**Kick-off: small FPV racing quadcopter**

Club pilots want a small quadcopter that they can race through its live picture in a park or a sports hall, crash, mend and fly again. We will sell it complete at a middle price. Cost matters, but not ahead of flying well. Plan for 20,000 a year.

We mould plastics, stamp sheet metal and populate circuit boards, and want this craft to keep those lines busy. We neither stock nor cut carbon laminate, and our presses don't fill polycarbonate thinner than 1 mm.

**Must fit**
- The pack that pilots already own: three cells, 11.4 V, 300 mAh, 65 x 18 x 11 mm, 25 g, XT30 connector. It gives 9 A continuously and 18 A in bursts.
- A standard 14 mm nano camera with an M2 thread in each side.
- Control at 2.4 GHz. Video at 5.8 GHz, at 25 mW or 200 mW as local rules allow.

**Targets**
- Wheelbase 105 mm, motor to motor across the diagonal.
- At most 70 g ready to fly, with the pack.
- At most 70 mm high with everything fitted, for the carrying case.
- Full-throttle thrust of at least six times its weight, in bursts of up to 4 seconds.
- Camera angle adjustable from 15 to 45 degrees upward with hand tools, and steady in flight.

**Use and service**
- Outdoors in dry weather, 0 to 40 °C, with frequent falls on grass and hard floors.
- The pack is changed between heats by hand, without tools.
- The pilot replaces a propeller, motor or camera with hand tools and no soldering.
- Settings are changed over a Micro-USB cable without taking the craft apart.

## Design

## What 70 g and six times the weight ask for

At the 70 g limit, six times the weight is 4.1 N, or 1.03 N a rotor. I design for 63 g and 1.1 N a rotor: 4.4 N / (0.063 kg x 9.81) = 7.1. At that acceleration the 25 g pack pulls on its mount with about 1.8 N. Crashes load the craft far harder, but the brief gives no figure, so I compare strengths and leave the proof to drop tests.

## Propellers as large as the wheelbase lets them be

A 105 mm diagonal puts neighbouring motors 74.2 mm apart. Propellers of 65 mm leave 9.2 mm between discs.

Smaller ones would clear more easily, but the pack can't feed them. For 1.03 N a 50 mm disc needs 15 W of ideal power. With a blade that is half as good as ideal, and a motor that turns 65% of its input into shaft power, four take about 190 W. The pack gives 18 A x 9.6 V = 173 W. The 65 mm disc needs about 145 W.

## Direct drive, held to 6 A

Each propeller sits on a bought 1102 outrunner of 8,700 rpm/V with a 1.5 mm shaft. At full throttle it turns at about 38,000 rpm, which is 4.4 V of back voltage. At 6 A it gives 4.4 x 6 = 26 W, and 1.1 N needs 13 W ideal, or 26 W at the same blade quality. Torque is 1.1 mN·m/A, so 5.5 mN·m at the rated 5 A and 6.6 at 6 A. There is no gearing to break. Thrust passes from the shaft's clip to the lower of two ball bearings.

Four motors at 6 A and 6.8 V take 163 W, or 17 A from a pack that sags to 9.7 V. The controllers cap each motor at 6 A. The processor holds the pack to 18 A, then to 9 A after five seconds.

The propellers are injection moulded in PA6, because the blades taper to 0.75 mm and our presses don't fill polycarbonate that thin. They push on: three ribs on a 1.42 mm circle are crushed by the shaft. Two pegs under the hub stand in holes in the motor's bell and carry its torque.

## One flat plate

A moulded frame would suit our presses. To match 2 mm of aluminium in bending, nylon of 3 GPa must be 2 x (71/3)^(1/3) = 5.7 mm thick, and it then weighs 17% more. Carbon laminate would save about 5 g, but we can't make it. So the plate is 7075-T6, stamped from 2 mm strip, with its small holes drilled. It is tumbled so that no edge cuts a wire, then anodised.

Each arm splits into two struts round a window, which saves mass and lets the motor's wires dive under the plate. Thrust stresses the plate most beside the central openings, where two rails totalling 8.6 mm carry two motors: 2.2 x 33 / (8.6 x 2² / 6) = 13 MPa. At their inner ends the struts total 8.3 mm. If both share a knock on one motor, they reach yield, near 500 MPa, at about 500 x (8.3 x 2² / 6) / 34 = 81 N, over 100 times the craft's weight. A 1 mm plate would bend for good at a quarter of that. One rail beside an opening, taking the knock alone, would yield at 500 x (4.3 x 2² / 6) / 33 = 43 N, so drop tests decide whether to widen it. Four lobes round each motor stand about 2 mm beyond its bell and take knocks before the bell does.

## Pack below, because the camera looks up

On top of the cover, a pack placed for balance would reach 18 mm ahead of the lens, across an upward view. It would also cover the tail screw. So it hangs under the plate. There only a narrow silicone band lies between its bare pouches and the ground. The risk of a puncture and fire stays open until a guard is added or drop tests show that none is needed.

A PP cradle gives it a flat bed with lips at 45 degrees. A silicone band holds it with about 7 N against the 1.8 N pull. A finger lifts the band and the pack slides out. The nose and tail screws end flush with their nuts, 2.1 mm above the pouches.

## One board in soft mounts

Separate motor controllers would add a second board and its wiring. I put the flight controller, receiver, picture overlay and four controllers on one 28.5 mm board. It is turned 45 degrees, so that its edges face the arms and its corners meet screws at the nose, tail and sides.

Silicone grommets keep motor vibration from the gyro. Shoulder screws stop on the plate, so the shoulder's length, not the assembler's hand, sets the squeeze: 0.3 mm at each end. The motor sockets hang into openings in the plate, as does the USB socket, whose mouth is reached from below. The cradle is cut back for the USB plug. The video transmitter is a 14 x 15.5 mm board on foam above the main one.

## A hood that tilts with the camera

If the camera alone tilted behind a fixed cover, the lens would sweep about 4 mm over the 30 degrees asked for, and need a slot some 16 mm high that leaves it exposed. Instead a small hood moves with the camera, and its nose stands 1.6 mm ahead of the glass, above and below it.

One M2 screw on each side passes the canopy's cheek and the hood into the camera, as pivot and clamp together. A peg between two ribs stops the travel at 10 and 50 degrees.

Canopy and hood are injection moulded in PP, 0.9 and 0.8 mm thick. PP is light and bends in a fall where a brittle plastic would crack. Plain PP turns brittle near 0 °C, so the grade must be an impact copolymer.

## Wires and aerials

Each motor has three twisted wires to a keyed plug under the board. The power lead leaves at the rear with a capacitor behind its plug. Nothing yet ties the joined plugs clear of the rear propellers, so a clip must be added. The camera's wires lie in a slack loop under the hood, for the tilt.

The video aerial leaves through the canopy's back, where a notch grips its lead. Upright, it would bring the craft to 73 mm. Leaned to 36 degrees above level, it ends at 62 mm. The receiver's aerial is a quarter-wave wire at the nose.

## Order of assembly

Motors go on the plate first, screwed from below. The board follows with its grommets, foam and transmitter, then the motor plugs. The cradle comes up from below and takes the nose screw. The canopy takes the other three screws from above. Aerial, camera and hood follow.

The propellers go on last but for the pack. Each shaft stands on a pin through the plate while its propeller is pressed on, pegs over the bell's holes, so the bearings take no load. A motor comes off with three screws and a plug, and the camera with two screws and a plug.

## Check against the brief

- Wheelbase 105 mm: met.
- Mass 70 g: 63 g is the aim, and the pieces add up to about 67 g with the pack. That leaves 3 g for most of the boards' small parts, so to be weighed.
- Height 70 mm: met, 62 mm with the aerial as set. Knocked upright, it must be bent back.
- Thrust six times the weight: by calculation 7.1 at 63 g and 6.7 at 67 g, to be tested.
- Four-second bursts: to be tested. The board heats up at full throttle under the canopy, 6 mm outside the propellers' discs, so its cooling must be worked out.
- Pack current: 17 A against 18 A by calculation. It depends on firmware limits, so to be tested.
- Camera angle 15 to 45 degrees: met, 10 to 50. Its steadiness rests on screw friction, to be tested.
- Pack, camera and control fits: met, by a cradle for the 18 mm pack, 14 mm between the hood's pads and a 2.4 GHz receiver on the board. Radio performance in both bands: to be tested, and the receiver's aerial may need trimming. The video board drops to 25 mW when disarmed or hot, but a choice of 25 or 200 mW for flight isn't shown; firmware must add it, to suit local rules.
- Pack change without tools: met.
- Repair without soldering: met with spares that come with their plugs fitted. A propeller needs a forked puller, and a pin under the shaft to press on the new one.
- USB without dismantling: met, with the pack out.
- Falls, and 0 to 40 °C: to be tested.
- Price: not costed.

The ribs alone would grip the shaft with 7.4 mN·m at the loosest, warm and damp, by my estimate, against the motor's 6.6. That is too little for a blade that could fly off near people, so the pegs carry the torque. If one took it all, it would bear 6.6 / 2.5 = 2.6 N, which bends its root with about 14 MPa, where warm, damp PA6 yields near 30. The ribs are left with the thrust: 1.1 N against a grip of 7.4 / 0.75 = 9.9 N. Creep will loosen it, so the pull-off force of aged propellers must be measured.

A fuse that blew too soon would drop the craft from the air. But a short on the board brings it down anyway and could set the pack alight, so the board has a 20 A chip fuse behind the power lead's pads. It passes the 18 A of a burst, and a short draws about 11.4 / 0.1 = 114 A, over five times its rating. That it lasts through repeated bursts on a hot board, and opens on a short, is to be tested. It doesn't guard the lead and capacitor ahead of it. Unplugging the pack is the only isolation.

design.py (build123d, millimetres) builds the pieces and their assembly, and ends with product, the parts list, where each made piece names the folder of its shop programs. Its other words: bodies: what moves as one, the first standing still; joins: how the copies of a body hold; joints: a tree, each at 0 in the pose drawn; holds_by: the pair that keeps a setting, or hand, or load; stops: copies that meet at the end of a range; cables: drawn only; order: each copy with the way it comes from, and how far; show: about six seconds of the product at work; in_place: wound, tied or threaded where it sits; yearly: how many are made in a year; spec: the ratings, loads, sizes and flows of such a product; drives: what moves each axis; tools: tool points with their payload; balances: it walks, flies, swims or balances; tolerances: datums, sizes and fits that matter, by piece. Part 1 of 2:

FILE: design.py
"""FPV racing quadcopter of 105 mm wheelbase: one flat plate, four outrunners, a tilting camera under a moulded canopy."""
import math
from functools import cache

from build123d import *


# The nose points to -y. Heights on the craft count from the top of the plate, which lies DECK above the floor.
BOTTOM = (Align.CENTER, Align.CENTER, Align.MIN)
TOP = (Align.CENTER, Align.CENTER, Align.MAX)

# Layout
WHEELBASE = 105
ROTOR_XY = WHEELBASE / 2 / math.sqrt(2)
ROTOR_SIDES = [(-1, 1), (-1, -1), (1, 1), (1, -1)]  # rotors 1 to 4; 1 and 4 turn clockwise
BLADE_ANGLES = [47, -51, -42, 48]
STACK_PITCH = 25.5  # whoop board pattern, M2, turned 45 degrees
STACK_R = STACK_PITCH / math.sqrt(2)
STACK_XY = [(-STACK_R, 0), (STACK_R, 0), (0, STACK_R), (0, -STACK_R)]  # the sides, tail, nose
M2, M2_PITCH, M2_CLEAR = 2, 0.4, 2.2
LEAD_IN = 0.3

# Frame plate
PLATE_T = 2
# corners as (x, y, radius)
PLATE_NOSE, PLATE_WAIST = (0, 24.5, 3.2), (22.5, 0, 4)
INNER_STRUT, OUTER_STRUT = [(10.3, 15, 1.2), (31.9, 33.9, 3.5)], [(31.3, 29.6, 5.5)]
ARM_WINDOW = [(14.1, 11.6, 0.85), (26.2, 24, 0.85), (20.3, 4.1, 1.1)]
LOBE_ANGLES, LOBE_R, LOBE_W, LOBE_CORNER = (114, 33, -33, -114), 8.9, 3.2, 1.1  # from the line of the arm
VALLEY_R, VALLEY_CORNER = 4.7, 2.8
PLATE_OPENING = [(2, 18.5, 1.2), (17.2, 3.3, 1), (14.2, 0, 2.5)]  # half of an opening under the board's sockets
SHAFT_RELIEF_D, MOTOR_HOLE_D, STACK_HOLE_D = 3.2, 1.6, 2.1

# Motor 1102; heights from its mounting face
MOTOR_PCD, MOTOR_THREAD, MOTOR_THREAD_PITCH = 6.6, 1.4, 0.3  # 3 x M1.4 on 6.6, the standard face of 08xx and 11xx motors
BASE_H, BASE_ARM_W, TUBE_D = 1.7, 2.5, 4.8
BEARING_D, BEARING_W, BEARING_Z = 4, 2, (0.2, 3.9)  # 681XZZ, 1.5 x 4 x 2
RACE_D, RACE_GAP = 2.3, 0.1
STATOR_D, STATOR_H, STATOR_Z, SLOTS = 11, 2, 3.1, 9
YOKE_D, TOOTH_W, SHOE_T, SLOT_MOUTH = 6, 1, 0.45, 0.8
COIL_T = 0.6
POLES, AIR_GAP, MAGNET_T, MAGNET_W, MAGNET_H = 12, 0.15, 0.7, 2.3, 2.4
BELL_D, RING_Z, RING_H = 13.5, 2.6, 3
RING_BORE = STATOR_D + 2 * (AIR_GAP + MAGNET_T)
CAP_Z, CAP_FLAT_R, CAP_T, SEAT_Z, SEAT_D = 7.6, 3.7, 0.8, 7.9, 3
CAP_WINDOWS, CAP_WINDOW_R, CAP_SPOKE = 12, (3.8, 5.8), 0.5
CAP_HOLES = [(2.5, 1.3, 0), (2.9, 0.8, 45)]  # four of each: radius, diameter, first angle; the propeller's pegs stand in two of the first
SHAFT_D, SHAFT_Z, SHAFT_L = 1.5, -1.1, 16
MOTOR_SCREW_L, MOTOR_SCREW_HEAD = 3.5, (2.5, 0.8)  # JCIS 10-70 type 3
GROOVE_D, CLIP_D, CLIP_T, WASHER_T = 1.1, 2.6, 0.25, 0.3

PROP_D, HUB_D, HUB_H = 65, 4.4, 8.1
HUB_BAND = (3.7, 6.4)  # the hub is drafted both ways from the blades' roots
PROP_BORE, PROP_BORE_BAND, PROP_BORE_DEPTH = 1.56, (-0.035, 0.03), 7.3  # one core pin forms the bore and its ribs, so the band holds for both
CRUSH_RIBS, CRUSH_RIB_R, CRUSH_D = 3, 0.25, 1.42  # they are pressed on the 1.5 mm shaft and carry the thrust
DRIVE_PEG_D, DRIVE_PEG_L = 1.1, 1.2  # two pegs in the bell's holes carry the motor's torque
DRIVE_LUG = [(0, 1.3), (4, 1.45)]  # height and width of the lugs on the hub that the pegs stand under, clear of the blades
BLADE_EDGE = 0.35  # the trailing edge; the leading edge is round
# along the chord from the trailing edge: share of the camber, and of the thickness
AEROFOIL = [(0, 0, 0), (0.35, 0.85, 0.7), (0.7, 0.9, 1), (0.92, 0.35, 0.6)]
# radius, width in plan, rise from the trailing to the leading edge, middle height, thickness
BLADE_ROWS = [(0.9, 3, 2.9, 5.1, 1.5), (5.4, 5.7, 3.7, 5.2, 1.35), (9.9, 7.3, 3.6, 5.3, 1.2), (14.4, 7.8, 3.1, 5.4, 1.1),
              (18.9, 7.6, 2.4, 5.5, 1), (23.4, 6.9, 1.8, 5.6, 0.9), (28, 5.6, 1.2, 5.7, 0.85), (PROP_D / 2, 3.7, 0.7, 5.8, 0.75)]
BLADE_CAMBER, BLADE_TIP_R = 0.035, 1.2

# Board stack
BOARD_W, BOARD_T, BOARD_Z, BOARD_TURN = 28.5, 1, 2.8, 45
BOARD_TOP = BOARD_Z + BOARD_T
BOARD_EAR, BOARD_EAR_OUT, GROMMET_SEAT_D, GROMMET_MOUTH = 5.4, 0.9, 3.5, 2.6
SHOULDER_D, SHOULDER_CLEAR, SHOULDER_THREAD_L, STACK_HEAD = 2.5, 2.7, 4, (3.8, 1.3)  # M2 shoulder screws: the shoulder stops on the plate
GROMMET_D, GROMMET_BORE, GROMMET_LIP = 4.6, SHOULDER_D, 1.2
GROMMET_H, GROMMET_SQUEEZE = BOARD_TOP + GROMMET_LIP, 0.3  # as fitted; each end is this much longer when free
SPACER_D, SPACER_H, SPACER_SEAT = 4, 4, 1  # its upper end is pressed into the canopy's foot
NUT_AF, NUT_H = 4, 1.2  # DIN 439 thin nut
PRESS = 0.08  # a seat in a moulding is this much under its spacer, nut or sleeve
SOCKET_N, SOCKET_T = 12.3, 5.2  # motor sockets: out from the board's centre, and along its edge toward the side corners
SOCKET, SOCKET_WALL, SOCKET_PITCH = (5.5, 3.2, 4.2), 0.45, 1.25  # 3 pins at 1.25, PicoBlade
PLUG_PROUD, PLUG_GRIP = 1, 0.03  # each small plug is this much wider than its socket
CHIP_W, CHIP_H, CHIP_AT = 7, 0.6, (3, -0.75)  # UFQFPN-48, along the board's own axes
DISPLAY, DISPLAY_AT = (9.7, 4.4, 1), (4, 10)  # HTSSOP-28
FUSE, FUSE_AT = (1.6, 3.2, 1), (12.5, -0.5)  # 1206, by the power pads and clear of the foam
FOAM_T, FOAM_R, FOAM = 4, 1, [(-0.4, 3.6), (7, 3.6), (7, 12.5), (-7, 12.5), (-7, 6.6), (-0.4, 6.6)]  # notched for the sockets
VIDEO_W, VIDEO_L, VIDEO_T, VIDEO_Y = 14, 15.5, 0.8, 4.8
VIDEO_Z = BOARD_TOP + CHIP_H + FOAM_T
SH_PITCH, SH_DEPTH, SH_TAILS, SH_H, SH_WALL, SH_WIRE_Z = 1, 4.25, 0.7, 2.9, 0.45, -1.7  # JST SH, side entry
SH_INSET, SH_PROUD = 0.6, 1.6  # the mouth from the board's edge, and the plug from the mouth
HARNESS_AT, CAMERA_SOCKET_AT = (SH_INSET - VIDEO_W / 2, -2.75), (3, SH_INSET - VIDEO_L / 2)  # the sockets' mouths on the video board
COAX_AT, COAX_HEADING, COAX_D, COAX_H, COAX_TAIL = (-3.75, 3.75), 42, 2, 1.25, 2.6  # U.FL
POWER_PADS, POWER_PAD_N, POWER_HOLE_D = (-4.5, -7.75), 12.5, 1.6  # plus and minus, along the rear edge on +x
PIN_HOLE_D = 0.5
HARNESS_PAD_N, HARNESS_PAD_T, HARNESS_PAD_PITCH = 13, -3.5, 1.25  # under the front edge on -x
RECEIVER_PAD, USB_AT = (7.25, -9.75), (12.3, -3)  # under the board: out from the centre toward the front edge on +x, and along that edge
USB_SOCKET, USB_GRIP = (7.5, 2.5, 4.9), (11, 8.9)  # USB Micro-B, upright, and the room for its plug's grip of 10.6 x 8.5

# Canopy
WALL, FOOT_T, DRAFT = 0.9, 1, 1.5
SIDE_FOOT_Z, REAR_FOOT_Z = GROMMET_H + SPACER_H, GROMMET_H
SIDE_SHOULDER, TAIL_SHOULDER, NOSE_SHOULDER = SIDE_FOOT_Z + FOOT_T, REAR_FOOT_Z + FOOT_T, GROMMET_H  # they set the grommets' squeeze
PIVOT_Y, PIVOT_Z = -9.3, 14.7
RIM_Z, RIM_FALL = 5.9, 8  # the rim lies in a plane that falls toward the tail
RIM_ARCH = [(10.4, 0), (17.4, 1.7), (18.7, 1.6), (20, 0)]  # x and rise of the arch in each wing's skirt
# x, then (y, z) of the wing's front crest and of its ridge
WING_ROWS = [(4, (-9.8, 19.4), (5.2, 18.3)), (9, (-6.6, 16.9), (4.2, 15.9)), (14, (-3.7, 14.5), (2.9, 13.6)), (19, (-2.2, 12.3), (2, 11.4)), (24, (-2.4, 10.2), (2, 9.5))]
WING_BACK_FALL, WING_BACK_Y, WING_BLEND = 20, 18, 3
WING_TIP_X, WING_TIP_SWEEP, FRONT_Y, TAIL_Y, EDGE_R = 22.7, 7, -12.2, 25.6, 0.7
# y, height of the roof, half width of the roof, and of the flanks at the plate
SPINE_ROWS = [(-4, 23.9, 6.2, 12.6), (0.5, 22.4, 6.55, 15.1), (13.4, 17.9, 5.9, 10.6), (15.4, 16.7, 5.7, 9.7), (26.6, 6.5, 4.4, 5.9)]
REAR_ARC, REAR_ARC_R, REAR_FACET_Z, REAR_FACET_LEAN = (27, 26.9), 22.3, 8.2, 32
FRONT_ARC, FRONT_ARC_R = (20.5, -17.3), 12
CHEEK_X, CHEEK_T, CHEEK_DRAFT, SPOT_FACE = 8.8, 1, 0.6, 0.15
OPENING = [(CHEEK_X + 0.2, -24), (CHEEK_X + 0.2, 1.6, 2), (7.9, 4.7, 0.5), (5.4, 4.7, 0.6), (3.6, 2.6, 3), (0, 1, 3)]
STOP_TOP = 12.4  # the tops of the tilt stop's ribs, where the mould parts between the cheeks
CHEEK_BACK = [(-5.6, 17.1, 1), (-5.9, STOP_TOP), (-6, 5)]  # above the ribs it leans with the mould's shut-off
CHEEK = [(-13, 5), (-13.1, 13.2, 3), (-11.4, 17.1, 2), *CHEEK_BACK]
WELL_D, WELL_WALL, TAIL_CHANNEL_W = 4.3, 0.8, 2.8
AERIAL_CUP_Y, AERIAL_CUP_Z, AERIAL_HOLE_Y, AERIAL_HOLE_D = 14, 14.4, 13.1, 3.3  # the hole passes the U.FL plug
AERIAL_HEADING, AERIAL_SEAT, AERIAL_NOTCH_L = 62, 1.5, 2.65  # a notch in the hole's edge grips the aerial's root; out from the hole's centre
TAIL_LEDGES, LEDGE_W, LEDGE_STEP = (4.9, 3.6), 8, 0.25  # heights of the two steps on the tail's face
EYE = [(1.1, 5.3, 1.1), (4.7, 5.3, 1.6), (4.4, 12.9, 0.5), (1.1, 8.9, 1.6)]
TAIL_SLOT = [(3.25, 15.4), (4.7, 15.4), (3.7, 24.4), (2.4, 24.4), (3.25, 19.8)]
FRONT_WINDOWS = [[(21, -4), (19.4, -2.6), (15.8, -2.9), (16.6, -4.6)], [(15.6, -4.8), (14.2, -3.4), (11, -5.5), (12.6, -6.6)]]
REAR_WINDOWS = [[(21.4, 8.7), (18, 8.7), (17.8, 10.1), (20.4, 10.1)], [(16.6, 8.9), (10.7, 8.9), (9.6, 11.7), (14.9, 11.3)], [(9.8, 8.9), (8.2, 8.9), (7.8, 11.2, 0.3), (8.7, 11.6, 0.3)]]  # (x, z)
WINDOW_R = 0.55
ROOF_RIB_W, ROOF_RIB = 0.7, [(2, 21.4), (5, 18.2), (11.3, 15.1), (11.3, 21.4)]  # (y, z), under the bar between the eyes

# Camera and hood; z is the line of sight, from the pivot
TILT, TILT_RANGE = 38, (10, 50)
HOOD_WALL = 0.8
# z, half width, top, bottom, and the facet on each upper corner, which steps in ahead of the camera's body
HOOD_ROWS = [(-9.8, 8.1, 8.1, -7.5, 1.2), (-0.6, 7.9, 7.95, -7.35, 1.2), (0.9, 7.85, 7.9, -7.3, 2.5), (10.6, 6.9, 6.95, -7, 2.8)]
HOOD_FACET_R, HOOD_CHIN_R = 1.2, 1.4
HOOD_SWEEP = [(5.8, -9.4), (9, -7)]  # (x, z): its rear corners are swept forward
LENS_GAP, LENS_EAR = 0.15, (3.2, 30)  # the lens's opening has an ear on each side: its height, and the slope of its top
HOOD_NOSE, HOOD_NOSE_R, HOOD_EDGE_R, HOOD_ROOT_R = 10.1, 12, 0.6, 0.3
HOOD_BACK = [(-9.4, 9), (-8.8, 4), (-4.4, -5.2), (6, -5.8), (7, -9)]  # (z, y) along its rear edge
HOOD_VENT = [(0.9, -5, 0.4), (4.3, -5, 0.4), (3.7, 1, 4), (0.9, 3, 0.6)]  # (x, z)
PIVOT_BOSS_D = 3.6
PEG_D, PEG_R, STOP_RIB = 1.8, 4.4, (0.62, 0.9, STOP_TOP)  # tilt stop: a peg between two ribs (proud, wide, top)
CAMERA_W, CAMERA_BACK, CAMERA_BOARD_T, CAMERA_SHOULDER, CAMERA_NECK = 14, -5.5, 1.2, -1.4, (2, 9.6)  # 14 mm nano camera
CAMERA_THREAD_DEPTH = 2.8
LENS_D, LENS_Z, LENS_RING_D, LENS_THREAD_D, LENS_GLASS_D, BEZEL_D = 11.7, (5.2, 8.2), 9.2, 7, 3, 3.7
PIVOT_SCREW_L, PIVOT_HEAD = 5, (4, 1.2)

# Pack and cradle
PACK_L, PACK_W, PACK_H, PACK_FRONT = 65, 18, 11, -34
PACK_NOSE, PACK_WRAP, PACK_R, PACK_CELLS = 5, 0.3, 3, 3
PACK_TOP = -6.1
# The pack lies under a bed that hangs from the nose and tail screws, and a rubber band holds it there
CRADLE_WALL, CRADLE_DRAFT, CRADLE_BOSS_D, CRADLE_RIB_X = 1, 1, 6.4, 1.4
CRADLE_PLAN = [(CRADLE_BOSS_D / 2 - 0.6, STACK_R + 1), (10, 9.5, 3)]
CRADLE_FLAT, CRADLE_LIP = 7.5, 1  # half the bed's flat, and the lips that centre the pack by its corners, at 45 degrees
BED_Z = PACK_TOP + CRADLE_WALL
NUT_Z = -SHOULDER_THREAD_L  # in the cradle: the screw ends flush with its nut, inside the boss
BAND_W, BAND_T, BAND_BITE = 6.5, 1.2, 0.15  # as fitted: 40% longer than free, it pulls with 7 N, and 6 to 9 on a pack 1 mm off size
DECK = PACK_H + BAND_T - BAND_BITE - PACK_TOP

# Leads: where each end piece lies (x, y, z), its heading from +x, its climb and its roll
XT30, XT30_PITCH = (10.2, 5.2), 5  # XT30 face
POWER_PLUG_AT = ((25.6, 47, 3), 19, 0, -40)
PACK_PLUG_AT = ((-2.4, 51.6, -3.4), 110, -34, 152)
BALANCE_PLUG_AT = ((2.4, 42.4, -1.2), 60, -6, 72)
AERIAL_AT = ((7.9, 32, 27.4), 73, 36)
XT30_L, XT30_DEPTH, XT30_WALL, XT30_CUP = 10.8, 6, 0.6, (2.4, 2.6)
XT30_WAIST, XT30_RECESS = (1, 2.6, 0.35), 0.8  # the grip: from the back, long and deep; and the hollow round the cups
CAPACITOR_D, CAPACITOR_L, CAPACITOR_DROP, CAPACITOR_BACK = 5, 7, 1.7, 3.6
SLEEVE_T, SLEEVE_ROWS = 0.2, [(-10.8, 7, 6.8, -1), (-3.6, 7.8, 6.8, -1)]  # x, width, height and middle, round the capacitor
CUP_SLEEVE_T, CUP_SLEEVE_L = 0.3, 5  # shrunk over each solder cup of the pack's plug
XH_PITCH, BALANCE_PLUG = 2.5, (10.7, 4.1, 7.75)  # JST XHP-4
AERIAL_D, AERIAL_L, AERIAL_NECK_D, AERIAL_TIP = 4.6, 18, 3.2, (9.6, 2)  # the bare tip: long, and bent aside
AERIAL_ROOT_D, AERIAL_ROOT, AERIAL_ROOT_CLIMB = 1.6, (-1.5, 4), 62  # a shrink sleeve on the lead: from and to, along it from the notch

# Wires and the points that they pass
RED, BLACK, YELLOW = "#f0383c rubber", "#26292b rubber", "#e6c020 rubber"
HARNESS_WIRES = ["#5a64b4 rubber", YELLOW, "#1e9a78 rubber", RED, BLACK]  # control, video in, video out, 5 V, ground
MOTOR_WIRE_D, POWER_WIRE_D, BALANCE_WIRE_D, SIGNAL_WIRE_D, CAMERA_WIRE_D, COAX_WIRE_D, RECEIVER_WIRE_D = 1, 1.8, 1.3, 0.8, 0.6, 1.13, 1.5
TWIST_PITCH, TWIST_FREE = 9, 7
MOTOR_LEAD_START = [(48.5, 0, 1.3), (42, 0.4, 1.25)]  # out from the centre, along the board's edge, z
MOTOR_LEADS = [[(36.5, 1.8, 1.4), (28.5, 3.9, 1.1), (23, 3.9, -1.8), (18, 4.2, -5), (14.2, 5.1, -5.3)],
               [(36.5, 1.6, 1.4), (28.5, 3.9, 1.1), (23.5, 6.6, -1.7), (19.5, 9.6, -4.5), (14.8, 7.2, -5.5)],
               [(35, 0.8, 1.4), (29.3, 3, 1.2), (24.8, 5.6, -1.1), (20.5, 7, -4.2), (14.6, 5.8, -5.4)],
               [(36.5, 1.4, 1.5), (30.5, 3.2, 1.2), (27.4, 3.4, -1.8), (23.5, 0.6, -4.4), (18.5, 2, -5), (14.4, 4.8, -5.4)]]
POWER_LEAD = [[(9.6, 17.4, 1.9), (10.6, 25, 2.6), (11.6, 34, 4)], [(7.4, 19.4, 1.9), (8.7, 26.5, 2.6), (9.7, 36, 3.2)]]
PACK_LEAD = [[(-5.2, 26.5, -8.5), (-7, 34, -6.2), (-5.2, 40, -1.6), (-1, 44.6, 0.9)], [(-2, 31, -8.5), (-1.8, 37.5, -5.2), (-2, 43, -1.8)]]
BALANCE_LEAD = [[(-3.6, 29.5, -7.4), (-4.2, 35.5, -0.6)], [(1.2, 31, -7.4), (1.2, 36, -2.4)], [(3.4, 30, -8), (4.6, 35, -4.4)], [(5.2, 27, -8.5), (6.2, 34, -6.4)]]
CAMERA_LEAD = [((-6.9, -7.7, 5.5), (-0.2, 1)), ((-8.1, -10.6, 5.2), (-0.9, -0.4)), ((-1.5, -13.9, 5.9), (0.5, -0.9)), ((7.3, -11.1, 5.3), (0.9, -0.5)), ((6, -6.7, 5.8), (0.9, 0.5))]  # each with the way that its wires fan out
COAX_LEAD = [(2.7, 18.6, 20.1), (4.9, 24, 22.6)]
RECEIVER_LEAD = [(2.3, -15.2, 2), (4.4, -18.6, 2), (6.2, -24.3, 2.4), (10.4, -37.6, 5.5)]  # from its pad to its tip, a quarter wave at 2.4 GHz


def slope(angle):
    return math.tan(math.radians(angle))


def polar(r, angle):
    return r * math.cos(math.radians(angle)), r * math.sin(math.radians(angle))


def both_sides(half):
    """A whole outline from its half on +x."""
    return [*half, *((-x, *rest) for x, *rest in reversed(half) if x)]


def outline(corners, r=0):
    """A sketch through corners (x, y), each rounded by its own third number or by r."""
    turning = sum(a[0] * b[1] - b[0] * a[1] for a, b in zip(corners, [*corners[1:], corners[0]]))
    corners = [(x, y, own[0] if own else r) for x, y, *own in (corners if turning > 0 else corners[::-1])]
    with BuildSketch() as shape:
        Polygon(*(c[:2] for c in corners), align=None)
        for radius in sorted({c[2] for c in corners} - {0}):
            these = [Vector(x, y) for x, y, own in corners if own == radius]
            fillet([v for v in shape.vertices() if any((Vector(v) - p).length < 1e-4 for p in these)], radius)
    return shape.sketch


def disc(d, at=(0, 0)):
    with BuildSketch() as shape:
        with Locations(at):
            Circle(d / 2)
    return shape.sketch


def pair(shape):
    """A shape on +x and its mirror image."""
    return [shape, shape.mirror(Plane.YZ)]


def turned(profile, centre=(0, 0)):
    """A solid of revolution about an upright axis, from corners (r, z)."""
    with BuildPart() as solid:
        with BuildSketch(Plane(origin=(*centre, 0), x_dir=(1, 0, 0), z_dir=(0, -1, 0))):
            add(outline(profile))
        revolve(axis=Axis((*centre, 0), (0, 0, 1)))
    return solid.part


def cone(centre, r, at, lean, low, high):
    """An upright cone of radius r at the height `at`, which widens upward by the angle `lean`."""
    return turned([(0, low), *((r + (z - at) * slope(lean), z) for z in (low, high)), (0, high)], centre)


def prism(sketch, plane, start, end):
    with BuildPart() as solid:
        with BuildSketch(plane.offset(start)):
            add(sketch)
        extrude(amount=end - start)
    return solid.part


def creases(solid):
    """The sharp edges of a solid, each with its middle and whether it is an outside edge."""
    bounds = [(face, face.edges()) for face in solid.faces()]
    for edge in solid.edges():
        middle, faces = edge.position_at(0.5), [face for face, edges in bounds if any(edge.is_same(e) for e in edges)]
        if len(faces) == 2:
            a, b = (f.normal_at(middle) for f in faces)
            if a.get_angle(b) > 15:
                yield edge, middle, not solid.is_inside(middle + (a - b).normalized() * 0.05)


# ---- Frame ----

def arm_angle(sx, sy):
    return math.degrees(math.atan2(sy, sx))


def motor_place(sx, sy):
    """The motor's +x points out along its arm."""
    return Pos(sx * ROTOR_XY, sy * ROTOR_XY) * Rot(0, 0, arm_angle(sx, sy))


def motor_holes():
    return [tuple((motor_place(*side) * Pos(*polar(MOTOR_PCD / 2, a))).position)[:2] for side in ROTOR_SIDES for a in (0, 120, 240)]


def plate_corners():
    pad = []
    for angle, following in zip(LOBE_ANGLES, [*LOBE_ANGLES[1:], None]):
        lobe = motor_place(1, 1) * Rot(0, 0, angle)
        pad += [(*tuple((lobe * Pos(LOBE_R, side * LOBE_W / 2)).position)[:2], LOBE_CORNER) for side in (1, -1)]
        if following is not None:
            pad.append((*(ROTOR_XY + v for v in polar(VALLEY_R, 45 + (angle + following) / 2)), VALLEY_CORNER))
    quarter = [PLATE_NOSE, *INNER_STRUT, *pad, *OUTER_STRUT]
    half = [*quarter, PLATE_WAIST, *((x, -y, r) for x, y, r in reversed(quarter))]
    return both_sides(half)


def plate_openings():
    """The corners of the two openings beside the spine, and of the four arms' windows."""
    opening = [*PLATE_OPENING, *((x, -y, r) for x, y, r in reversed(PLATE_OPENING) if y)]
    return [*([(sx * x, y, r) for x, y, r in opening] for sx in (-1, 1)), *([(sx * x, sy * y, r) for x, y, r in ARM_WINDOW] for sx, sy in ROTOR_SIDES)]


@cache
def make_frame_plate():
    with BuildPart() as plate:
        with BuildSketch():
            add(outline(plate_corners()))
            add([outline(corners) for corners in plate_openings()], mode=Mode.SUBTRACT)
        extrude(amount=-PLATE_T)
        with Locations(*STACK_XY):
            Hole(STACK_HOLE_D / 2)
        with Locations(*(motor_place(*side) for side in ROTOR_SIDES)):
            Hole(SHAFT_RELIEF_D / 2)
        with Locations(*motor_holes()):
            Hole(MOTOR_HOLE_D / 2)
    return plate.part


# ---- Canopy ----

def wing(inset):
    drop = 1.12 * inset  # the wall, seen in the sections of a sloping wing
    with BuildPart() as body:
        for x, (crest_y, crest_z), (ridge_y, ridge_z) in WING_ROWS:
            crest, ridge = (crest_y + 0.35 * drop, crest_z - 1.05 * drop), (ridge_y - 0.25 * drop, ridge_z - drop)
            toe, heel = (crest[0] - 9, crest[1] - 9), (WING_BACK_Y, ridge[1] - (WING_BACK_Y - ridge[0]) * slope(WING_BACK_FALL))
            with BuildSketch(Plane.YZ.offset(x)):
                add(outline([(toe[0], -4), (WING_BACK_Y, -4), heel, (*ridge, 7 - drop), (*crest, 2 - drop), toe]))
        loft()
        add(cone(REAR_ARC, REAR_ARC_R + inset / math.cos(math.radians(REAR_FACET_LEAN)), REAR_FACET_Z, REAR_FACET_LEAN, -5, 24), mode=Mode.SUBTRACT)
    return body.part


@cache
def canopy_form(inset=0):
    """The canopy as one solid: a spine and two wings, trimmed in plan. With an inset, the room inside it."""
    with BuildPart() as form:
        for (y, roof_z, roof_x, foot_x), steep in zip(SPINE_ROWS, (1.06, 1.06, 1.08, 1.32, 1.36)):
            with BuildSketch(Plane.XZ.offset(-y)):
                add(outline(both_sides([(foot_x - 1.1 * inset, 0), (roof_x - 0.75 * inset, roof_z - steep * inset, 1.3 - inset)])))
        loft(ruled=True)
        add(pair(wing(inset)))
        if not inset:
            fillet([e for e, p, outer in creases(form.part) if not outer and p.Y > SPINE_ROWS[0][0] + 0.1 and p.Z > 0.5], WING_BLEND)
        for z in (1 - inset, 24):
            lean = inset + (z - REAR_FACET_Z) * slope(DRAFT)
            with BuildSketch(Plane.XY.offset(z)):
                add(outline(both_sides([(WING_TIP_X - lean + y * slope(WING_TIP_SWEEP), y) for y in (FRONT_Y - inset, TAIL_Y - lean)])))
        loft(mode=Mode.INTERSECT)
        for centre, r in ((REAR_ARC, REAR_ARC_R), (FRONT_ARC, FRONT_ARC_R)):
            add(pair(cone(centre, r + inset, REAR_FACET_Z, DRAFT, -5, 25)), mode=Mode.SUBTRACT)
        if not inset:
            fillet([e for e, p, outer in creases(form.part) if outer and abs(p.X) > CHEEK_X + CHEEK_T and p.Z > 3], EDGE_R)
    return form.part


def under_rim():
    """All that lies below the canopy's rim."""
    reach = 2 * TAIL_Y
    with BuildPart() as below:
        with BuildSketch(Plane.XZ.offset(reach).shift_origin((0, -reach, RIM_Z + reach * slope(RIM_FALL)))):
            add(outline(both_sides([*((x, rise, 1.5) for x, rise in RIM_ARCH), (reach, 0), (reach, -reach)])))
        extrude(amount=2 * reach, dir=(0, 1, -slope(RIM_FALL)))
    return below.part


def well(centre, foot_z, grow=0):
    """A screw well above its foot; grown by its wall, the boss round it."""
    floor = foot_z + (0 if grow else FOOT_T)
    return cone(centre, WELL_D / 2 + grow, foot_z + FOOT_T, 1, floor, 25)


def side_wells(grow=0):
    """The wells in the wings; their bosses reach down round the spacers."""
    return pair(well(STACK_XY[1], SIDE_FOOT_Z - (SPACER_SEAT if grow else 0), grow))


def trough(width, y0, y1, floor):
    """A drafted groove along the spine."""
    return prism(outline(both_sides([(width / 2, floor), (width / 2 + (25 - floor) * slope(1), 25)])), Plane.XZ, -y1, -y0)


def aerial_hole():
    """The hole in the cup's floor: +x runs along its notch."""
    return Pos(0, AERIAL_HOLE_Y) * Rot(0, 0, AERIAL_HEADING)


def rear_hollow(grow=0):
    """The tail's screw well, the channel behind it, and the cup and hole that the aerial leaves by."""
    cup_z = AERIAL_CUP_Z - (WALL if grow else 0)
    with BuildPart() as hollow:
        add(well(STACK_XY[2], REAR_FOOT_Z, grow))
        add(trough(TAIL_CHANNEL_W + 2 * grow, STACK_R, TAIL_Y + 2, REAR_FOOT_Z + (0 if grow else FOOT_T)))
        add(cone((0, AERIAL_CUP_Y), WELL_D / 2 + grow, AERIAL_CUP_Z, 1, cup_z, 25))
        add(trough(WELL_D + 2 * grow - 0.1, AERIAL_CUP_Y, STACK_R, cup_z))
        if not grow:
            with BuildSketch(Plane.XY.offset(cup_z - WALL)):
                with Locations(aerial_hole()):
                    Circle(AERIAL_HOLE_D / 2)
                    with Locations((AERIAL_NOTCH_L / 2, 0)):
                        SlotOverall(AERIAL_NOTCH_L, AERIAL_ROOT_D - PRESS)
            extrude(amount=PIVOT_Z)
    return hollow.part


def rear_windows():
    """Cut from the tail, through the facet behind each wing only."""
    depth = cone(REAR_ARC, REAR_ARC_R + 1.5 * WALL, REAR_FACET_Z, REAR_FACET_LEAN, 0, 24)
    return [side for w in REAR_WINDOWS for side in pair(prism(outline(w, WINDOW_R), Plane.XZ, -TAIL_Y, 0) & depth)]


def top_windows():
    """Cut along the pull: the hood's opening, the eyes, the tail slots and the wings' front windows."""
    cuts = [prism(outline(both_sides(OPENING)), Plane.XY, 0, 25)]
    for corners, r in ((EYE, 0.8), (TAIL_SLOT, 0.4), *((w, WINDOW_R) for w in FRONT_WINDOWS)):
        cuts += pair(prism(outline(corners, r), Plane.XY, 0, 25))
    return cuts


def stop_gap():
    """Half the room between the two ribs that the hood's peg swings against."""
    return PEG_R * math.sin(math.radians((TILT_RANGE[1] - TILT_RANGE[0]) / 2)) + PEG_D / 2


def cheek():
    """The plate that carries a pivot, with the two ribs of the tilt stop; its inner face is drafted both ways from their tops."""
    proud, wide, top = STOP_RIB
    foot, crown, lean = CHEEK[0][1], CHEEK[2][1] + 1, slope(CHEEK_DRAFT)
    inner = [(CHEEK_X + (abs(z - top) - (PIVOT_Z - top)) * lean, z) for z in (foot, top, crown)]
    outer = [(CHEEK_X + CHEEK_T + SPOT_FACE + (z - PIVOT_Z) * lean, z) for z in (crown, foot)]
    with BuildPart() as plate:
        with BuildSketch(Plane.YZ):
            add(outline(CHEEK))
        extrude(amount=2 * CHEEK_X)
        with BuildSketch(Plane.XZ):
            add(outline([*inner, *outer]))
        extrude(amount=2 * CHEEK_X, mode=Mode.INTERSECT)
        for side in (-1, 1):
            with BuildSketch(Plane.XY.offset(top)):
                with Locations((CHEEK_X, PIVOT_Y + side * (stop_gap() + wide / 2))):
                    Rectangle(2 * proud, wide)
            extrude(amount=foot - top, taper=CHEEK_DRAFT)
        add(under_rim(), mode=Mode.SUBTRACT)
    return plate.part


def pivot_cuts(reach=14):
    """The pivot's hole, and the scoop for its screw's head."""
    axis = (PIVOT_Y, PIVOT_Z)
    return [prism(disc(M2_CLEAR, axis), Plane.YZ, CHEEK_X - 0.4, reach), prism(disc(WELL_D, axis), Plane.YZ, CHEEK_X + CHEEK_T, reach)]


def roof_rib():
    with BuildPart() as rib:
        with BuildSketch(Plane.YZ):
            add(outline(ROOF_RIB))
        extrude(amount=ROOF_RIB_W, both=True)
        add(trough(ROOF_RIB_W, 0, TAIL_Y, min(z for _, z in ROOF_RIB) - 1), mode=Mode.INTERSECT)  # its draft
    return rib.part


@cache
def canopy_room():
    """The room under the canopy, less the bosses and the rib that hang into it."""
    with BuildPart() as room:
        add(canopy_form(WALL))
        add([*side_wells(WELL_WALL), rear_hollow(WELL_WALL), roof_rib()], mode=Mode.SUBTRACT)
    return room.part


@cache
def make_canopy():
    with BuildPart() as canopy:
        add(canopy_form())
        for k, top in enumerate(TAIL_LEDGES, 1):
            with BuildSketch(Plane.XY.offset(top)):
                with Locations((0, TAIL_Y + k * LEDGE_STEP)):
                    Rectangle(LEDGE_W, WALL, align=(Align.CENTER, Align.MAX))
            extrude(amount=-top, taper=-DRAFT)
        add(under_rim(), mode=Mode.SUBTRACT)
        add(canopy_room(), mode=Mode.SUBTRACT)
        add([*side_wells(), rear_hollow()], mode=Mode.SUBTRACT)
        add(top_windows(), mode=Mode.SUBTRACT)
        add(rear_windows(), mode=Mode.SUBTRACT)
        add(pair(cheek()))
        for cut in pivot_cuts():
            add(pair(cut), mode=Mode.SUBTRACT)
        with Locations(*STACK_XY[:3]):
            Cylinder(SHOULDER_CLEAR / 2, 2 * PIVOT_Z, mode=Mode.SUBTRACT)
        seat = (SPACER_D - PRESS) / 2
        mouth = SIDE_FOOT_Z - SPACER_SEAT
        add(pair(turned([(0, mouth), (seat + LEAD_IN / 2, mouth), (seat, mouth + LEAD_IN), (seat, SIDE_FOOT_Z), (0, SIDE_FOOT_Z)], STACK_XY[1])), mode=Mode.SUBTRACT)
    return canopy.part


# ---- Camera and its hood ----

def camera_place():
    return Pos(0, PIVOT_Y, PIVOT_Z) * Rot(90 - TILT, 0, 0)


def hood_form(inset=0):
    with BuildPart() as form:
        for z, half, top, bottom, facet in HOOD_ROWS:
            x, y, cut = half - inset, top - inset, facet - 2 * inset * (1 - math.sqrt(0.5))
            with BuildSketch(Plane.XY.offset(z - inset / 3)):
                add(outline(both_sides([(x, bottom + inset, HOOD_CHIN_R - inset), (x, y - cut), (x - cut, y)]), HOOD_FACET_R - inset))
        loft(ruled=True)
        with BuildSketch(Plane.XZ):
            with Locations((0, HOOD_NOSE - HOOD_NOSE_R)):
                Circle(HOOD_NOSE_R - inset)
                Rectangle(2 * HOOD_NOSE_R, 2 * HOOD_NOSE_R, align=(Align.CENTER, Align.MAX))
        extrude(amount=CAMERA_W, both=True, mode=Mode.INTERSECT)
        fillet(form.faces().sort_by(Axis.Z)[-1].edges(), HOOD_ROOT_R if inset else HOOD_EDGE_R)
    return form.part


def hood_room():
    """The room in the hood, less a pad on each side that the pivot screw draws the camera against."""
    with BuildPart() as room:
        add(hood_form(HOOD_WALL))
        with BuildSketch(Plane.YZ.offset(CAMERA_W / 2)):
            with Locations((0, PIVOT_BOSS_D / 2)):
                SlotCenterToCenter(PIVOT_BOSS_D, PIVOT_BOSS_D, rotation=90)
        add(pair(extrude(amount=HOOD_WALL, mode=Mode.PRIVATE)), mode=Mode.SUBTRACT)
    return room.part


def behind_hood(reach=20):
    """All that lies behind the hood's rear edge."""
    (top_z, top_y), (bottom_z, bottom_y) = HOOD_BACK[0], HOOD_BACK[-1]
    with BuildPart() as behind:
        with BuildSketch(Plane.YZ):
            add(outline([(reach, top_z), *((y, z) for z, y in HOOD_BACK), (-reach, bottom_z), (-reach, -reach), (reach, -reach)]))
        with BuildSketch(Plane.XZ):
            add(outline(both_sides([*HOOD_SWEEP, (reach, HOOD_SWEEP[-1][1]), (reach, -reach)])))
        extrude(amount=reach, both=True)
    return behind.part


def hood_vents(reach=10):
    return pair(prism(outline(HOOD_VENT), Plane.XZ, -reach, -6))


def peg_at():
    """The stop peg hangs plumb under the pivot at the middle of the tilt range."""
    return polar(PEG_R, 180 + sum(TILT_RANGE) / 2)


@cache
def make_camera_hood():
    with BuildPart() as hood:
        add(hood_form())
        with BuildSketch(Plane.YZ):
            Circle(PIVOT_BOSS_D / 2)
        extrude(amount=CHEEK_X, both=True)
        with BuildSketch(Plane.YZ):
            with Locations(peg_at()):
                Circle(PEG_D / 2)
        extrude(amount=CHEEK_X - 0.06, both=True)
        add([hood_room(), behind_hood(), *hood_vents()], mode=Mode.SUBTRACT)
        with BuildSketch():
            r, (ear_y, ear_slope) = LENS_D / 2 + LENS_GAP, LENS_EAR
            Circle(r)
            add(outline(both_sides([(r, 0), (r, ear_y, 0.5), (r / 2, ear_y + r / 2 * slope(ear_slope))])))
        extrude(amount=2 * HOOD_NOSE, mode=Mode.SUBTRACT)
        Cylinder(M2_CLEAR / 2, 4 * CHEEK_X, rotation=(0, 90, 0), mode=Mode.SUBTRACT)
    return hood.part


# ---- Propeller ----

def blade_line(row, side, hand):
    """Points (y, z) from the trailing to the leading edge, on the blade's back (side 1), face (-1) or middle (0)."""
    _, width, rise, middle, thick = row
    points = []
    for along, arch, fat in AEROFOIL:
        half = (BLADE_EDGE + fat * (thick - BLADE_EDGE)) / 2
        points.append((hand * (along - 0.5) * width, middle + (along - 0.5) * rise + arch * BLADE_CAMBER * width + side * half))
    return [*points, (hand * width / 2, middle + rise / 2)]


@cache
def blade(hand):
    with BuildPart() as body:
        for row in BLADE_ROWS:
            back, face = blade_line(row, 1, hand), blade_line(row, -1, hand)
            with BuildSketch(Plane.YZ.offset(row[0])):
                with BuildLine():
                    Spline(*back, *face[-2::-1])
                    Line(face[0], back[0])
                make_face()
        loft()
        tip, half = PROP_D / 2 - 0.1, BLADE_ROWS[-1][1] / 2
        with BuildSketch():
            add(outline([(0, -HUB_H), (tip - 9, -HUB_H), (tip, 0.1 - half, BLADE_TIP_R), (tip, half - 0.1, BLADE_TIP_R), (tip - 9, HUB_H), (0, HUB_H)]))
        extrude(amount=HUB_H, mode=Mode.INTERSECT)  # rounds the tip
    return body.part


def propeller(hand):
    """Two blades on a push-on hub; hand 1 turns anticlockwise seen from above."""
    with BuildPart() as prop:
        add(turned([(0, 0), (HUB_D / 2 - 0.15, 0), *((HUB_D / 2, z) for z in HUB_BAND), (HUB_D / 2 - 0.05, HUB_H, 1), (0, HUB_H)]))
        with PolarLocations(0, 2):
            add(blade(hand))
        for z, width in DRIVE_LUG:
            with BuildSketch(Plane.XY.offset(z)):
                SlotCenterToCenter(2 * CAP_HOLES[0][0], width, rotation=90)
        loft(ruled=True)
        add([cone((0, side * CAP_HOLES[0][0]), DRIVE_PEG_D / 2, 0, 1, -DRIVE_PEG_L, 0.5) for side in (-1, 1)])
        with BuildSketch():
            Circle(PROP_BORE / 2)
            with PolarLocations(CRUSH_D / 2 + CRUSH_RIB_R, CRUSH_RIBS):
                Circle(CRUSH_RIB_R, mode=Mode.SUBTRACT)
        extrude(amount=PROP_BORE_DEPTH, mode=Mode.SUBTRACT)
        Cone(PROP_BORE / 2 + LEAD_IN, PROP_BORE / 2 - LEAD_IN, 4 * LEAD_IN, align=BOTTOM, mode=Mode.SUBTRACT)
    return prop.part


@cache
def make_propeller_ccw():
    return propeller(1)


@cache
def make_propeller_cw():
    return propeller(-1)


# ---- Boards and their mounts ----

def edge_xy(sx, sy, out, along):
    """A point by the main board's edge in that quarter: out from the centre, and along the edge toward the side corner."""
    return sx * (out + along) / math.sqrt(2), sy * (out - along) / math.sqrt(2)


def socket_place(sx, sy):
    """A motor socket hangs under the board: +z is its mouth, +y its outer side."""
    return Pos(*edge_xy(sx, sy, SOCKET_N, SOCKET_T), BOARD_Z) * Rot(0, 0, arm_angle(sx, sy) + 90) * Rot(180, 0, 0)


def on_board(xy):
    """A point of the craft on the main board, whose own axes lie along its edges."""
    return tuple(round(v, 6) for v in Vector(xy).rotate(Axis.Z, -BOARD_TURN))[:2]


def socket_pins(sx, sy):
    return [edge_xy(sx, sy, SOCKET_N, SOCKET_T + k * SOCKET_PITCH) for k in (1, 0, -1)]


def power_pads():
    return [edge_xy(1, 1, POWER_PAD_N, along) for along in POWER_PADS]


def harness_pads():
    return [edge_xy(-1, -1, HARNESS_PAD_N, HARNESS_PAD_T - k * HARNESS_PAD_PITCH) for k in range(len(HARNESS_WIRES))]


def main_board_outline():
    ear_pitch = BOARD_W + 2 * BOARD_EAR_OUT - BOARD_EAR
    with BuildSketch() as board:
        Rectangle(BOARD_W, BOARD_W)
        with GridLocations(ear_pitch, ear_pitch, 2, 2):
            Rectangle(BOARD_EAR, BOARD_EAR)
        fillet(board.vertices().sort_by_distance((0, 0))[:8], 0.5)
        with PolarLocations(STACK_R, 4, BOARD_TURN):
            Circle(GROMMET_SEAT_D / 2, mode=Mode.SUBTRACT)
            Rectangle(BOARD_EAR, GROMMET_MOUTH, align=(Align.MIN, Align.CENTER), mode=Mode.SUBTRACT)
    return board.sketch


@cache
def make_main_board():
    with BuildPart() as board:
        with BuildSketch():
            add(main_board_outline())
        extrude(amount=BOARD_T)
        with Locations(*(on_board(pin) for side in ROTOR_SIDES for pin in socket_pins(*side))):
            Hole(PIN_HOLE_D / 2)
        with Locations(*map(on_board, power_pads())):
            Hole(POWER_HOLE_D / 2)
    return board.part


def video_board_outline():
    with BuildSketch() as board:
        RectangleRounded(VIDEO_W, VIDEO_L, 1)
    return board.sketch


@cache
def make_video_board():
    with BuildPart() as board:
        with BuildSketch():
            add(video_board_outline())
        extrude(amount=VIDEO_T)
    return board.part


@cache
def make_grommet():
    bore, neck, rim = GROMMET_BORE / 2, GROMMET_SEAT_D / 2, GROMMET_D / 2
    low, high = -GROMMET_SQUEEZE, GROMMET_H + GROMMET_SQUEEZE
    with BuildPart() as grommet:
        with BuildSketch(Plane.XZ):
            add(outline([(bore, low), (rim, low, LEAD_IN), (rim, BOARD_Z), (neck, BOARD_Z), (neck, BOARD_TOP), (rim, BOARD_TOP), (rim, high, LEAD_IN), (bore, high)]))
        revolve(axis=Axis.Z)
    return grommet.part


@cache
def make_foam_pad():
    with BuildPart() as pad:
        with BuildSketch():
            add(outline(FOAM, FOAM_R))
        extrude(amount=FOAM_T)
    return pad.part


def usb_place():
    """The USB socket hangs under the board: +z is its mouth."""
    return Pos(*edge_xy(1, -1, *USB_AT), BOARD_Z) * Rot(0, 0, BOARD_TURN) * Rot(180, 0, 0)


def bed_top():
    """Corners (x, z) from the middle of the bed's upper face out to the edge of its lip."""
    out = CRADLE_WALL / math.sqrt(2)
    return [(CRADLE_FLAT + CRADLE_WALL * slope(22.5), BED_Z), (CRADLE_FLAT + CRADLE_LIP + out, PACK_TOP - CRADLE_LIP + out)]


@cache
def make_pack_cradle():
    ear_z, rib_end = NUT_Z + NUT_H, BAND_W / 2 + 0.5
    with BuildPart() as cradle:
        with BuildSketch(Plane.XZ):
            add(outline(both_sides([*bed_top(), (CRADLE_FLAT + CRADLE_LIP, PACK_TOP - CRADLE_LIP), (CRADLE_FLAT, PACK_TOP)])))
        extrude(amount=STACK_R, both=True)
        with BuildSketch():
            add(outline(both_sides([*CRADLE_PLAN, *((x, -y, *r) for x, y, *r in reversed(CRADLE_PLAN))])))
        extrude(amount=-DECK, mode=Mode.INTERSECT)
        with BuildSketch(Plane.XY.offset(BED_Z)):  # ribs that bear on the plate's spine; the band lies between them
            with GridLocations(2 * CRADLE_RIB_X, STACK_R + rib_end, 2, 2):
                Rectangle(CRADLE_WALL * 0.9, STACK_R - rib_end)
        extrude(amount=-PLATE_T - BED_Z, taper=CRADLE_DRAFT)
        for centre in STACK_XY[2:]:
            add(cone(centre, CRADLE_BOSS_D / 2, -PLATE_T, -CRADLE_DRAFT, PACK_TOP, -PLATE_T))
        with BuildSketch(Plane.XY.offset(ear_z)):
            with Locations(*STACK_XY[2:]):
                RegularPolygon((NUT_AF - PRESS) / 2, 6, major_radius=False)
        extrude(amount=-NUT_H, mode=Mode.SUBTRACT)
        with BuildSketch(Plane.XY.offset(PACK_TOP)):  # the lead-in to each nut's seat
            with Locations(*STACK_XY[2:]):
                RegularPolygon((NUT_AF - PRESS) / 2 + LEAD_IN / 2, 6, major_radius=False)
        extrude(amount=NUT_Z - PACK_TOP, taper=math.degrees(math.atan2(LEAD_IN / 2, NUT_Z - PACK_TOP)), mode=Mode.SUBTRACT)
        with Locations(*STACK_XY[2:]):
            Hole(M2_CLEAR / 2)
        with BuildSketch(Plane(usb_place())):
            RectangleRounded(*USB_GRIP, 1)
        extrude(amount=DECK, mode=Mode.SUBTRACT)
    return cradle.part


@cache
def make_pack_band():
    (flat_x, flat_z), (lip_x, lip_z) = bed_top()
    with BuildPart() as band:
        with BuildSketch(Plane.XZ):
            inside = outline(both_sides([(flat_x, flat_z, 0.2), (lip_x, lip_z, 0.2), (PACK_W / 2 - BAND_BITE, PACK_TOP - PACK_H + BAND_BITE, PACK_R - 0.3)]))
            offset(inside, BAND_T)
            add(inside, mode=Mode.SUBTRACT)
        extrude(amount=BAND_W / 2, both=True)
    return band.part


# ---- Bought: the motor ----

def ring(outer_d, inner_d, z, h):
    with BuildPart() as body:
        with BuildSketch(Plane.XY.offset(z)):
            Circle(outer_d / 2)
            Circle(inner_d / 2, mode=Mode.SUBTRACT)
        extrude(amount=h)
    return body.part


@cache
def make_motor_base():
    with BuildPart() as base:
        with BuildSketch() as star:
            Circle(TUBE_D / 2 + 0.2)
            with PolarLocations(MOTOR_PCD / 4, 3):
                SlotCenterToCenter(MOTOR_PCD / 2, BASE_ARM_W)
            fillet([v for v in star.vertices() if Vector(v).length < MOTOR_PCD / 2], 0.6)
        extrude(amount=BASE_H)
        Cylinder(TUBE_D / 2 + 0.2, STATOR_Z, align=BOTTOM)
        Cylinder(TUBE_D / 2, BEARING_Z[1] + BEARING_W, align=BOTTOM)
        for z, depth in ((0, BEARING_Z[0] + BEARING_W), (BEARING_Z[1], BEARING_W)):
            with Locations((0, 0, z)):
                Cylinder(BEARING_D / 2, depth, align=BOTTOM, mode=Mode.SUBTRACT)
        Hole(BEARING_D / 2 - 0.35)
        with PolarLocations(MOTOR_PCD / 2, 3):
            Cylinder(MOTOR_THREAD / 2, BASE_H, align=BOTTOM, mode=Mode.SUBTRACT)
    return base.part


@cache
def make_stator_core():
    with BuildPart() as core:
        with BuildSketch(Plane.XY.offset(STATOR_Z)):
            Circle(STATOR_D / 2)
            Circle(STATOR_D / 2 - SHOE_T, mode=Mode.SUBTRACT)
            with PolarLocations(STATOR_D / 2, SLOTS, 180 / SLOTS):
                Rectangle(4 * SHOE_T, SLOT_MOUTH, mode=Mode.SUBTRACT)
            with PolarLocations(0, SLOTS):
                Rectangle((STATOR_D - SHOE_T) / 2, TOOTH_W, align=(Align.MIN, Align.CENTER))
            Circle(YOKE_D / 2)
            Circle(TUBE_D / 2, mode=Mode.SUBTRACT)
        extrude(amount=STATOR_H)
    return core.part

@cache
def make_winding():
    inner, outer, middle = YOKE_D / 2 + 0.05, STATOR_D / 2 - SHOE_T - 0.3, STATOR_Z + STATOR_H / 2
    with BuildPart() as coil:
        for x, spread in ((inner, 0.85), (outer, 1.6)):
            with BuildSketch(Plane.YZ.offset(x)):
                with Locations((0, middle)):
                    RectangleRounded(TOOTH_W + 2 * COIL_T * spread, STATOR_H + 2 * COIL_T, 0.7)
        loft()
        with Locations((outer, 0, middle)):
            Box(STATOR_D, TOOTH_W, STATOR_H, mode=Mode.SUBTRACT)
    with BuildPart() as winding:
        with PolarLocations(0, SLOTS):
            add(coil.part)
        add(ring(YOKE_D + 1.2, YOKE_D - 0.4, STATOR_Z - COIL_T - 0.2, 0.4))  # the wires from coil to coil
        with Locations((-MOTOR_PCD / 2 - 0.1, 0, 0.3)):
            Box(1.2, 2.2, STATOR_Z - COIL_T - 0.3, align=BOTTOM)  # sleeved joints to the three leads
    return winding.part


@cache
def make_bearing_outer():
    return ring(BEARING_D, RACE_D + 2 * RACE_GAP, 0, BEARING_W)


@cache
def make_bearing_inner():
    return ring(RACE_D, SHAFT_D, 0, BEARING_W)


@cache
def make_rotor_ring():
    return ring(BELL_D, RING_BORE, RING_Z, RING_H)


@cache
def make_magnet():
    with BuildPart() as magnet:
        with BuildSketch(Plane.XY.offset(STATOR_Z + (STATOR_H - MAGNET_H) / 2)):
            Circle(RING_BORE / 2)
            Circle(RING_BORE / 2 - MAGNET_T, mode=Mode.SUBTRACT)
            Rectangle(BELL_D, MAGNET_W, align=(Align.MIN, Align.CENTER), mode=Mode.INTERSECT)
        extrude(amount=MAGNET_H)
    return magnet.part


def cap_window(outer_r, corner):
    half = lambda r: r * slope(180 / CAP_WINDOWS) - CAP_SPOKE / 2
    return outline([(r, side * half(r), rounding) for r, side, rounding in ((CAP_WINDOW_R[0], -1, 0.8), (outer_r, -1, corner), (outer_r, 1, corner), (CAP_WINDOW_R[0], 1, 0.8))])


@cache
def make_bell_cap():
    rim, spigot, rim_z, race_z = BELL_D / 2, RING_BORE / 2, RING_Z + RING_H, BEARING_Z[1] + BEARING_W
    with BuildPart() as cap:
        with BuildSketch(Plane.XZ):
            add(outline([(SHAFT_D / 2, race_z), (RACE_D / 2, race_z), (SEAT_D / 2, CAP_Z - CAP_T), (CAP_FLAT_R, CAP_Z - CAP_T), (spigot - 0.6, race_z), (spigot - 0.6, rim_z - 0.25),
                         (spigot, rim_z - 0.25), (spigot, rim_z), (rim, rim_z), (rim, race_z), (rim - 1, CAP_Z - 0.7, 1.5), (CAP_FLAT_R, CAP_Z), (SEAT_D / 2, CAP_Z), (SEAT_D / 2, SEAT_Z), (SHAFT_D / 2, SEAT_Z)]))
        revolve(axis=Axis.Z)
        for z, window in ((RING_Z, cap_window(CAP_WINDOW_R[1], 0.2)), (race_z + 0.05, cap_window(rim, 0))):
            with BuildSketch(Plane.XY.offset(z)):
                with PolarLocations(0, CAP_WINDOWS, 180 / CAP_WINDOWS):
                    add(window)
            extrude(amount=SEAT_Z, mode=Mode.SUBTRACT)
        for r, d, first in CAP_HOLES:
            with PolarLocations(r, 4, first):
                Hole(d / 2)
    return cap.part


CLIP_Z = BEARING_Z[0] - WASHER_T - CLIP_T


@cache
def make_shaft():
    with BuildPart() as shaft:
        with Locations((0, 0, SHAFT_Z)):
            Cylinder(SHAFT_D / 2, SHAFT_L, align=BOTTOM)
        chamfer(shaft.edges().filter_by(GeomType.CIRCLE), 0.15)
        add(ring(CLIP_D, GROOVE_D, CLIP_Z - 0.03, CLIP_T + 0.03), mode=Mode.SUBTRACT)
    return shaft.part


@cache
def make_shaft_washer():
    return ring(RACE_D, SHAFT_D + 0.05, CLIP_Z + CLIP_T, WASHER_T)


@cache
def make_shaft_clip():
    with BuildPart() as clip:
        add(ring(CLIP_D, GROOVE_D, CLIP_Z, CLIP_T))
        Box(CLIP_D, 0.8 * GROOVE_D, CLIP_D, align=(Align.MIN, Align.CENTER, Align.CENTER), mode=Mode.SUBTRACT)
    return clip.part


# ---- Bought: screws ----

def screw(d, length, head, shoulder=0):
    """A pan head screw with a cross recess; the head bears on z = 0, and the thread begins under the shoulder."""
    head_d, head_h = head
    with BuildPart() as body:
        Cylinder(head_d / 2, head_h, align=BOTTOM)
        fillet(body.edges().group_by(Axis.Z)[-1], 0.65 * head_h)
        Cylinder(d / 2, shoulder + length, align=TOP)
        chamfer(body.edges().group_by(Axis.Z)[0], 0.12 * d)
        if shoulder:
            Cylinder(SHOULDER_D / 2, shoulder, align=TOP)
        for plane in (Plane.XZ, Plane.YZ):
            with BuildSketch(plane):
                add(outline(both_sides([(0.1 * head_d, 0.25 * head_h), (0.3 * head_d, head_h)])))
            extrude(amount=0.06 * head_d, both=True, mode=Mode.SUBTRACT)
    return body.part


@cache
def make_motor_screw():
    return screw(MOTOR_THREAD, MOTOR_SCREW_L, MOTOR_SCREW_HEAD)


@cache
def make_side_screw():
    return screw(M2, SHOULDER_THREAD_L, STACK_HEAD, SIDE_SHOULDER)


@cache
def make_tail_screw():
    return screw(M2, SHOULDER_THREAD_L, STACK_HEAD, TAIL_SHOULDER)


@cache
def make_nose_screw():
    return screw(M2, SHOULDER_THREAD_L, STACK_HEAD, NOSE_SHOULDER)


@cache
def make_pivot_screw():
    return screw(M2, PIVOT_SCREW_L, PIVOT_HEAD)


@cache
def make_nut():
    with BuildPart() as nut:
        with BuildSketch():
            RegularPolygon(NUT_AF / 2, 6, major_radius=False)
            Circle(M2 / 2, mode=Mode.SUBTRACT)
        extrude(amount=NUT_H)
    return nut.part


@cache
def make_spacer():
    return ring(SPACER_D, SHOULDER_CLEAR, 0, SPACER_H)


# ---- Bought: the camera ----

@cache
def make_camera_housing():
    neck_z, neck_w = CAMERA_NECK
    with BuildPart() as housing:
        for z, w, r in ((CAMERA_BACK + CAMERA_BOARD_T, CAMERA_W, 1.2), (CAMERA_SHOULDER, CAMERA_W, 1.2), (neck_z, neck_w, 3)):
            with BuildSketch(Plane.XY.offset(z)):
                RectangleRounded(w, w, r)
        loft(ruled=True)
        Cylinder(PIVOT_BOSS_D / 2, CAMERA_W, rotation=(0, 90, 0))
        with Locations((0, 0, neck_z)):
            Cylinder(LENS_THREAD_D / 2, CAMERA_W, align=TOP, mode=Mode.SUBTRACT)
        with Locations((CAMERA_W / 2, 0, 0), (-CAMERA_W / 2, 0, 0)):
            Cylinder(M2 / 2, 2 * CAMERA_THREAD_DEPTH, rotation=(0, 90, 0), mode=Mode.SUBTRACT)
    return housing.part


@cache
def make_camera_board():
    with BuildPart() as board:
        with BuildSketch(Plane.XY.offset(CAMERA_BACK)):
            RectangleRounded(CAMERA_W, CAMERA_W, 1.2)
        extrude(amount=CAMERA_BOARD_T)
        with Locations((0, 0, CAMERA_BACK + CAMERA_BOARD_T)):
            Box(4.8, 3.6, 0.6, align=BOTTOM)  # 1/3 inch sensor
    return board.part


@cache
def make_camera_lens():
    back, front = LENS_Z
    with BuildPart() as lens:
        with BuildSketch(Plane.XZ):
            add(outline([(LENS_GLASS_D / 2, CAMERA_SHOULDER), (LENS_THREAD_D / 2, CAMERA_SHOULDER), (LENS_THREAD_D / 2, back), (LENS_D / 2, back), (LENS_D / 2, front, 0.4),
                         (LENS_D / 2 - 0.8, front), (LENS_D / 2 - 0.8, front - 0.3), (BEZEL_D / 2, front - 0.2), (BEZEL_D / 2, front + 0.1, 0.1), (LENS_GLASS_D / 2, front + 0.1)]))
        revolve(axis=Axis.Z)
        with BuildSketch(Plane.XY.offset(CAMERA_NECK[0])):  # knurled lock ring
            Circle(LENS_RING_D / 2)
            Circle(LENS_THREAD_D / 2 - 0.1, mode=Mode.SUBTRACT)
            with PolarLocations(LENS_RING_D / 2, 24):
                Circle(0.25, mode=Mode.SUBTRACT)
        extrude(amount=back - CAMERA_NECK[0] - 0.8)
    return lens.part


@cache
def make_lens_glass():
    r, front = LENS_GLASS_D / 2 - 0.02, LENS_Z[1]
    with BuildPart() as glass:
        with BuildSketch(Plane.XZ):
            with BuildLine():
                Polyline((0, front + 0.3), (0, LENS_Z[0]), (r, LENS_Z[0]), (r, front - 0.1))
                TangentArc((0, front + 0.3), (r, front - 0.1), tangent=(1, 0))
            make_face()
        revolve(axis=Axis.Z)
    return glass.part


# ---- Bought: plugs, sockets and chips ----

@cache
def make_processor():
    with BuildPart() as chip:
        Box(CHIP_W, CHIP_W, CHIP_H, align=BOTTOM)
    return chip.part


@cache
def make_display_chip():
    with BuildPart() as chip:
        Box(*DISPLAY, align=BOTTOM)
    return chip.part


@cache
def make_fuse():
    with BuildPart() as fuse:
        Box(*FUSE, align=BOTTOM)
    return fuse.part


@cache
def make_usb_socket():
    w, d, h = USB_SOCKET
    with BuildPart() as socket:
        with BuildSketch():
            add(outline(both_sides([(w / 2 - 1, -d / 2), (w / 2, 1 - d / 2), (w / 2, d / 2)]), 0.5))
        extrude(amount=h)
        with BuildSketch(Plane.XY.offset(h)):
            offset(socket.faces().sort_by(Axis.Z)[0].moved(Location()), -0.3)
            with Locations((0, 0.35)):
                Rectangle(5, 0.6, mode=Mode.SUBTRACT)  # the tongue
        extrude(amount=-3.5, mode=Mode.SUBTRACT)
    return socket.part


def motor_plug_nose(grip=0):
    """What of the plug stands in its socket, with the rib that keys it."""
    w, d, h = SOCKET
    with BuildPart() as nose:
        with Locations((0, 0, h)):
            Box(w - 2 * SOCKET_WALL + grip, d - 2 * SOCKET_WALL + grip, h - 1, align=TOP)
            with Locations((0, d / 2 - SOCKET_WALL, 0)):
                Box(0.5, 2 * SOCKET_WALL, h - 1, align=TOP)
    return nose.part


@cache
def make_motor_socket():
    with BuildPart() as socket:
        Box(*SOCKET, align=BOTTOM)
        add(motor_plug_nose(), mode=Mode.SUBTRACT)
        with GridLocations(SOCKET_PITCH, 0, 3, 1):
            Cylinder(PIN_HOLE_D / 2 - 0.05, BOARD_T + 0.4, align=TOP)
    return socket.part


@cache
def make_motor_plug():
    w, d, h = SOCKET
    with BuildPart() as plug:
        add(motor_plug_nose(PLUG_GRIP))
        with Locations((0, 0, h)):
            Box(w - 2 * SOCKET_WALL, d - SOCKET_WALL, PLUG_PROUD, align=BOTTOM)
    return plug.part
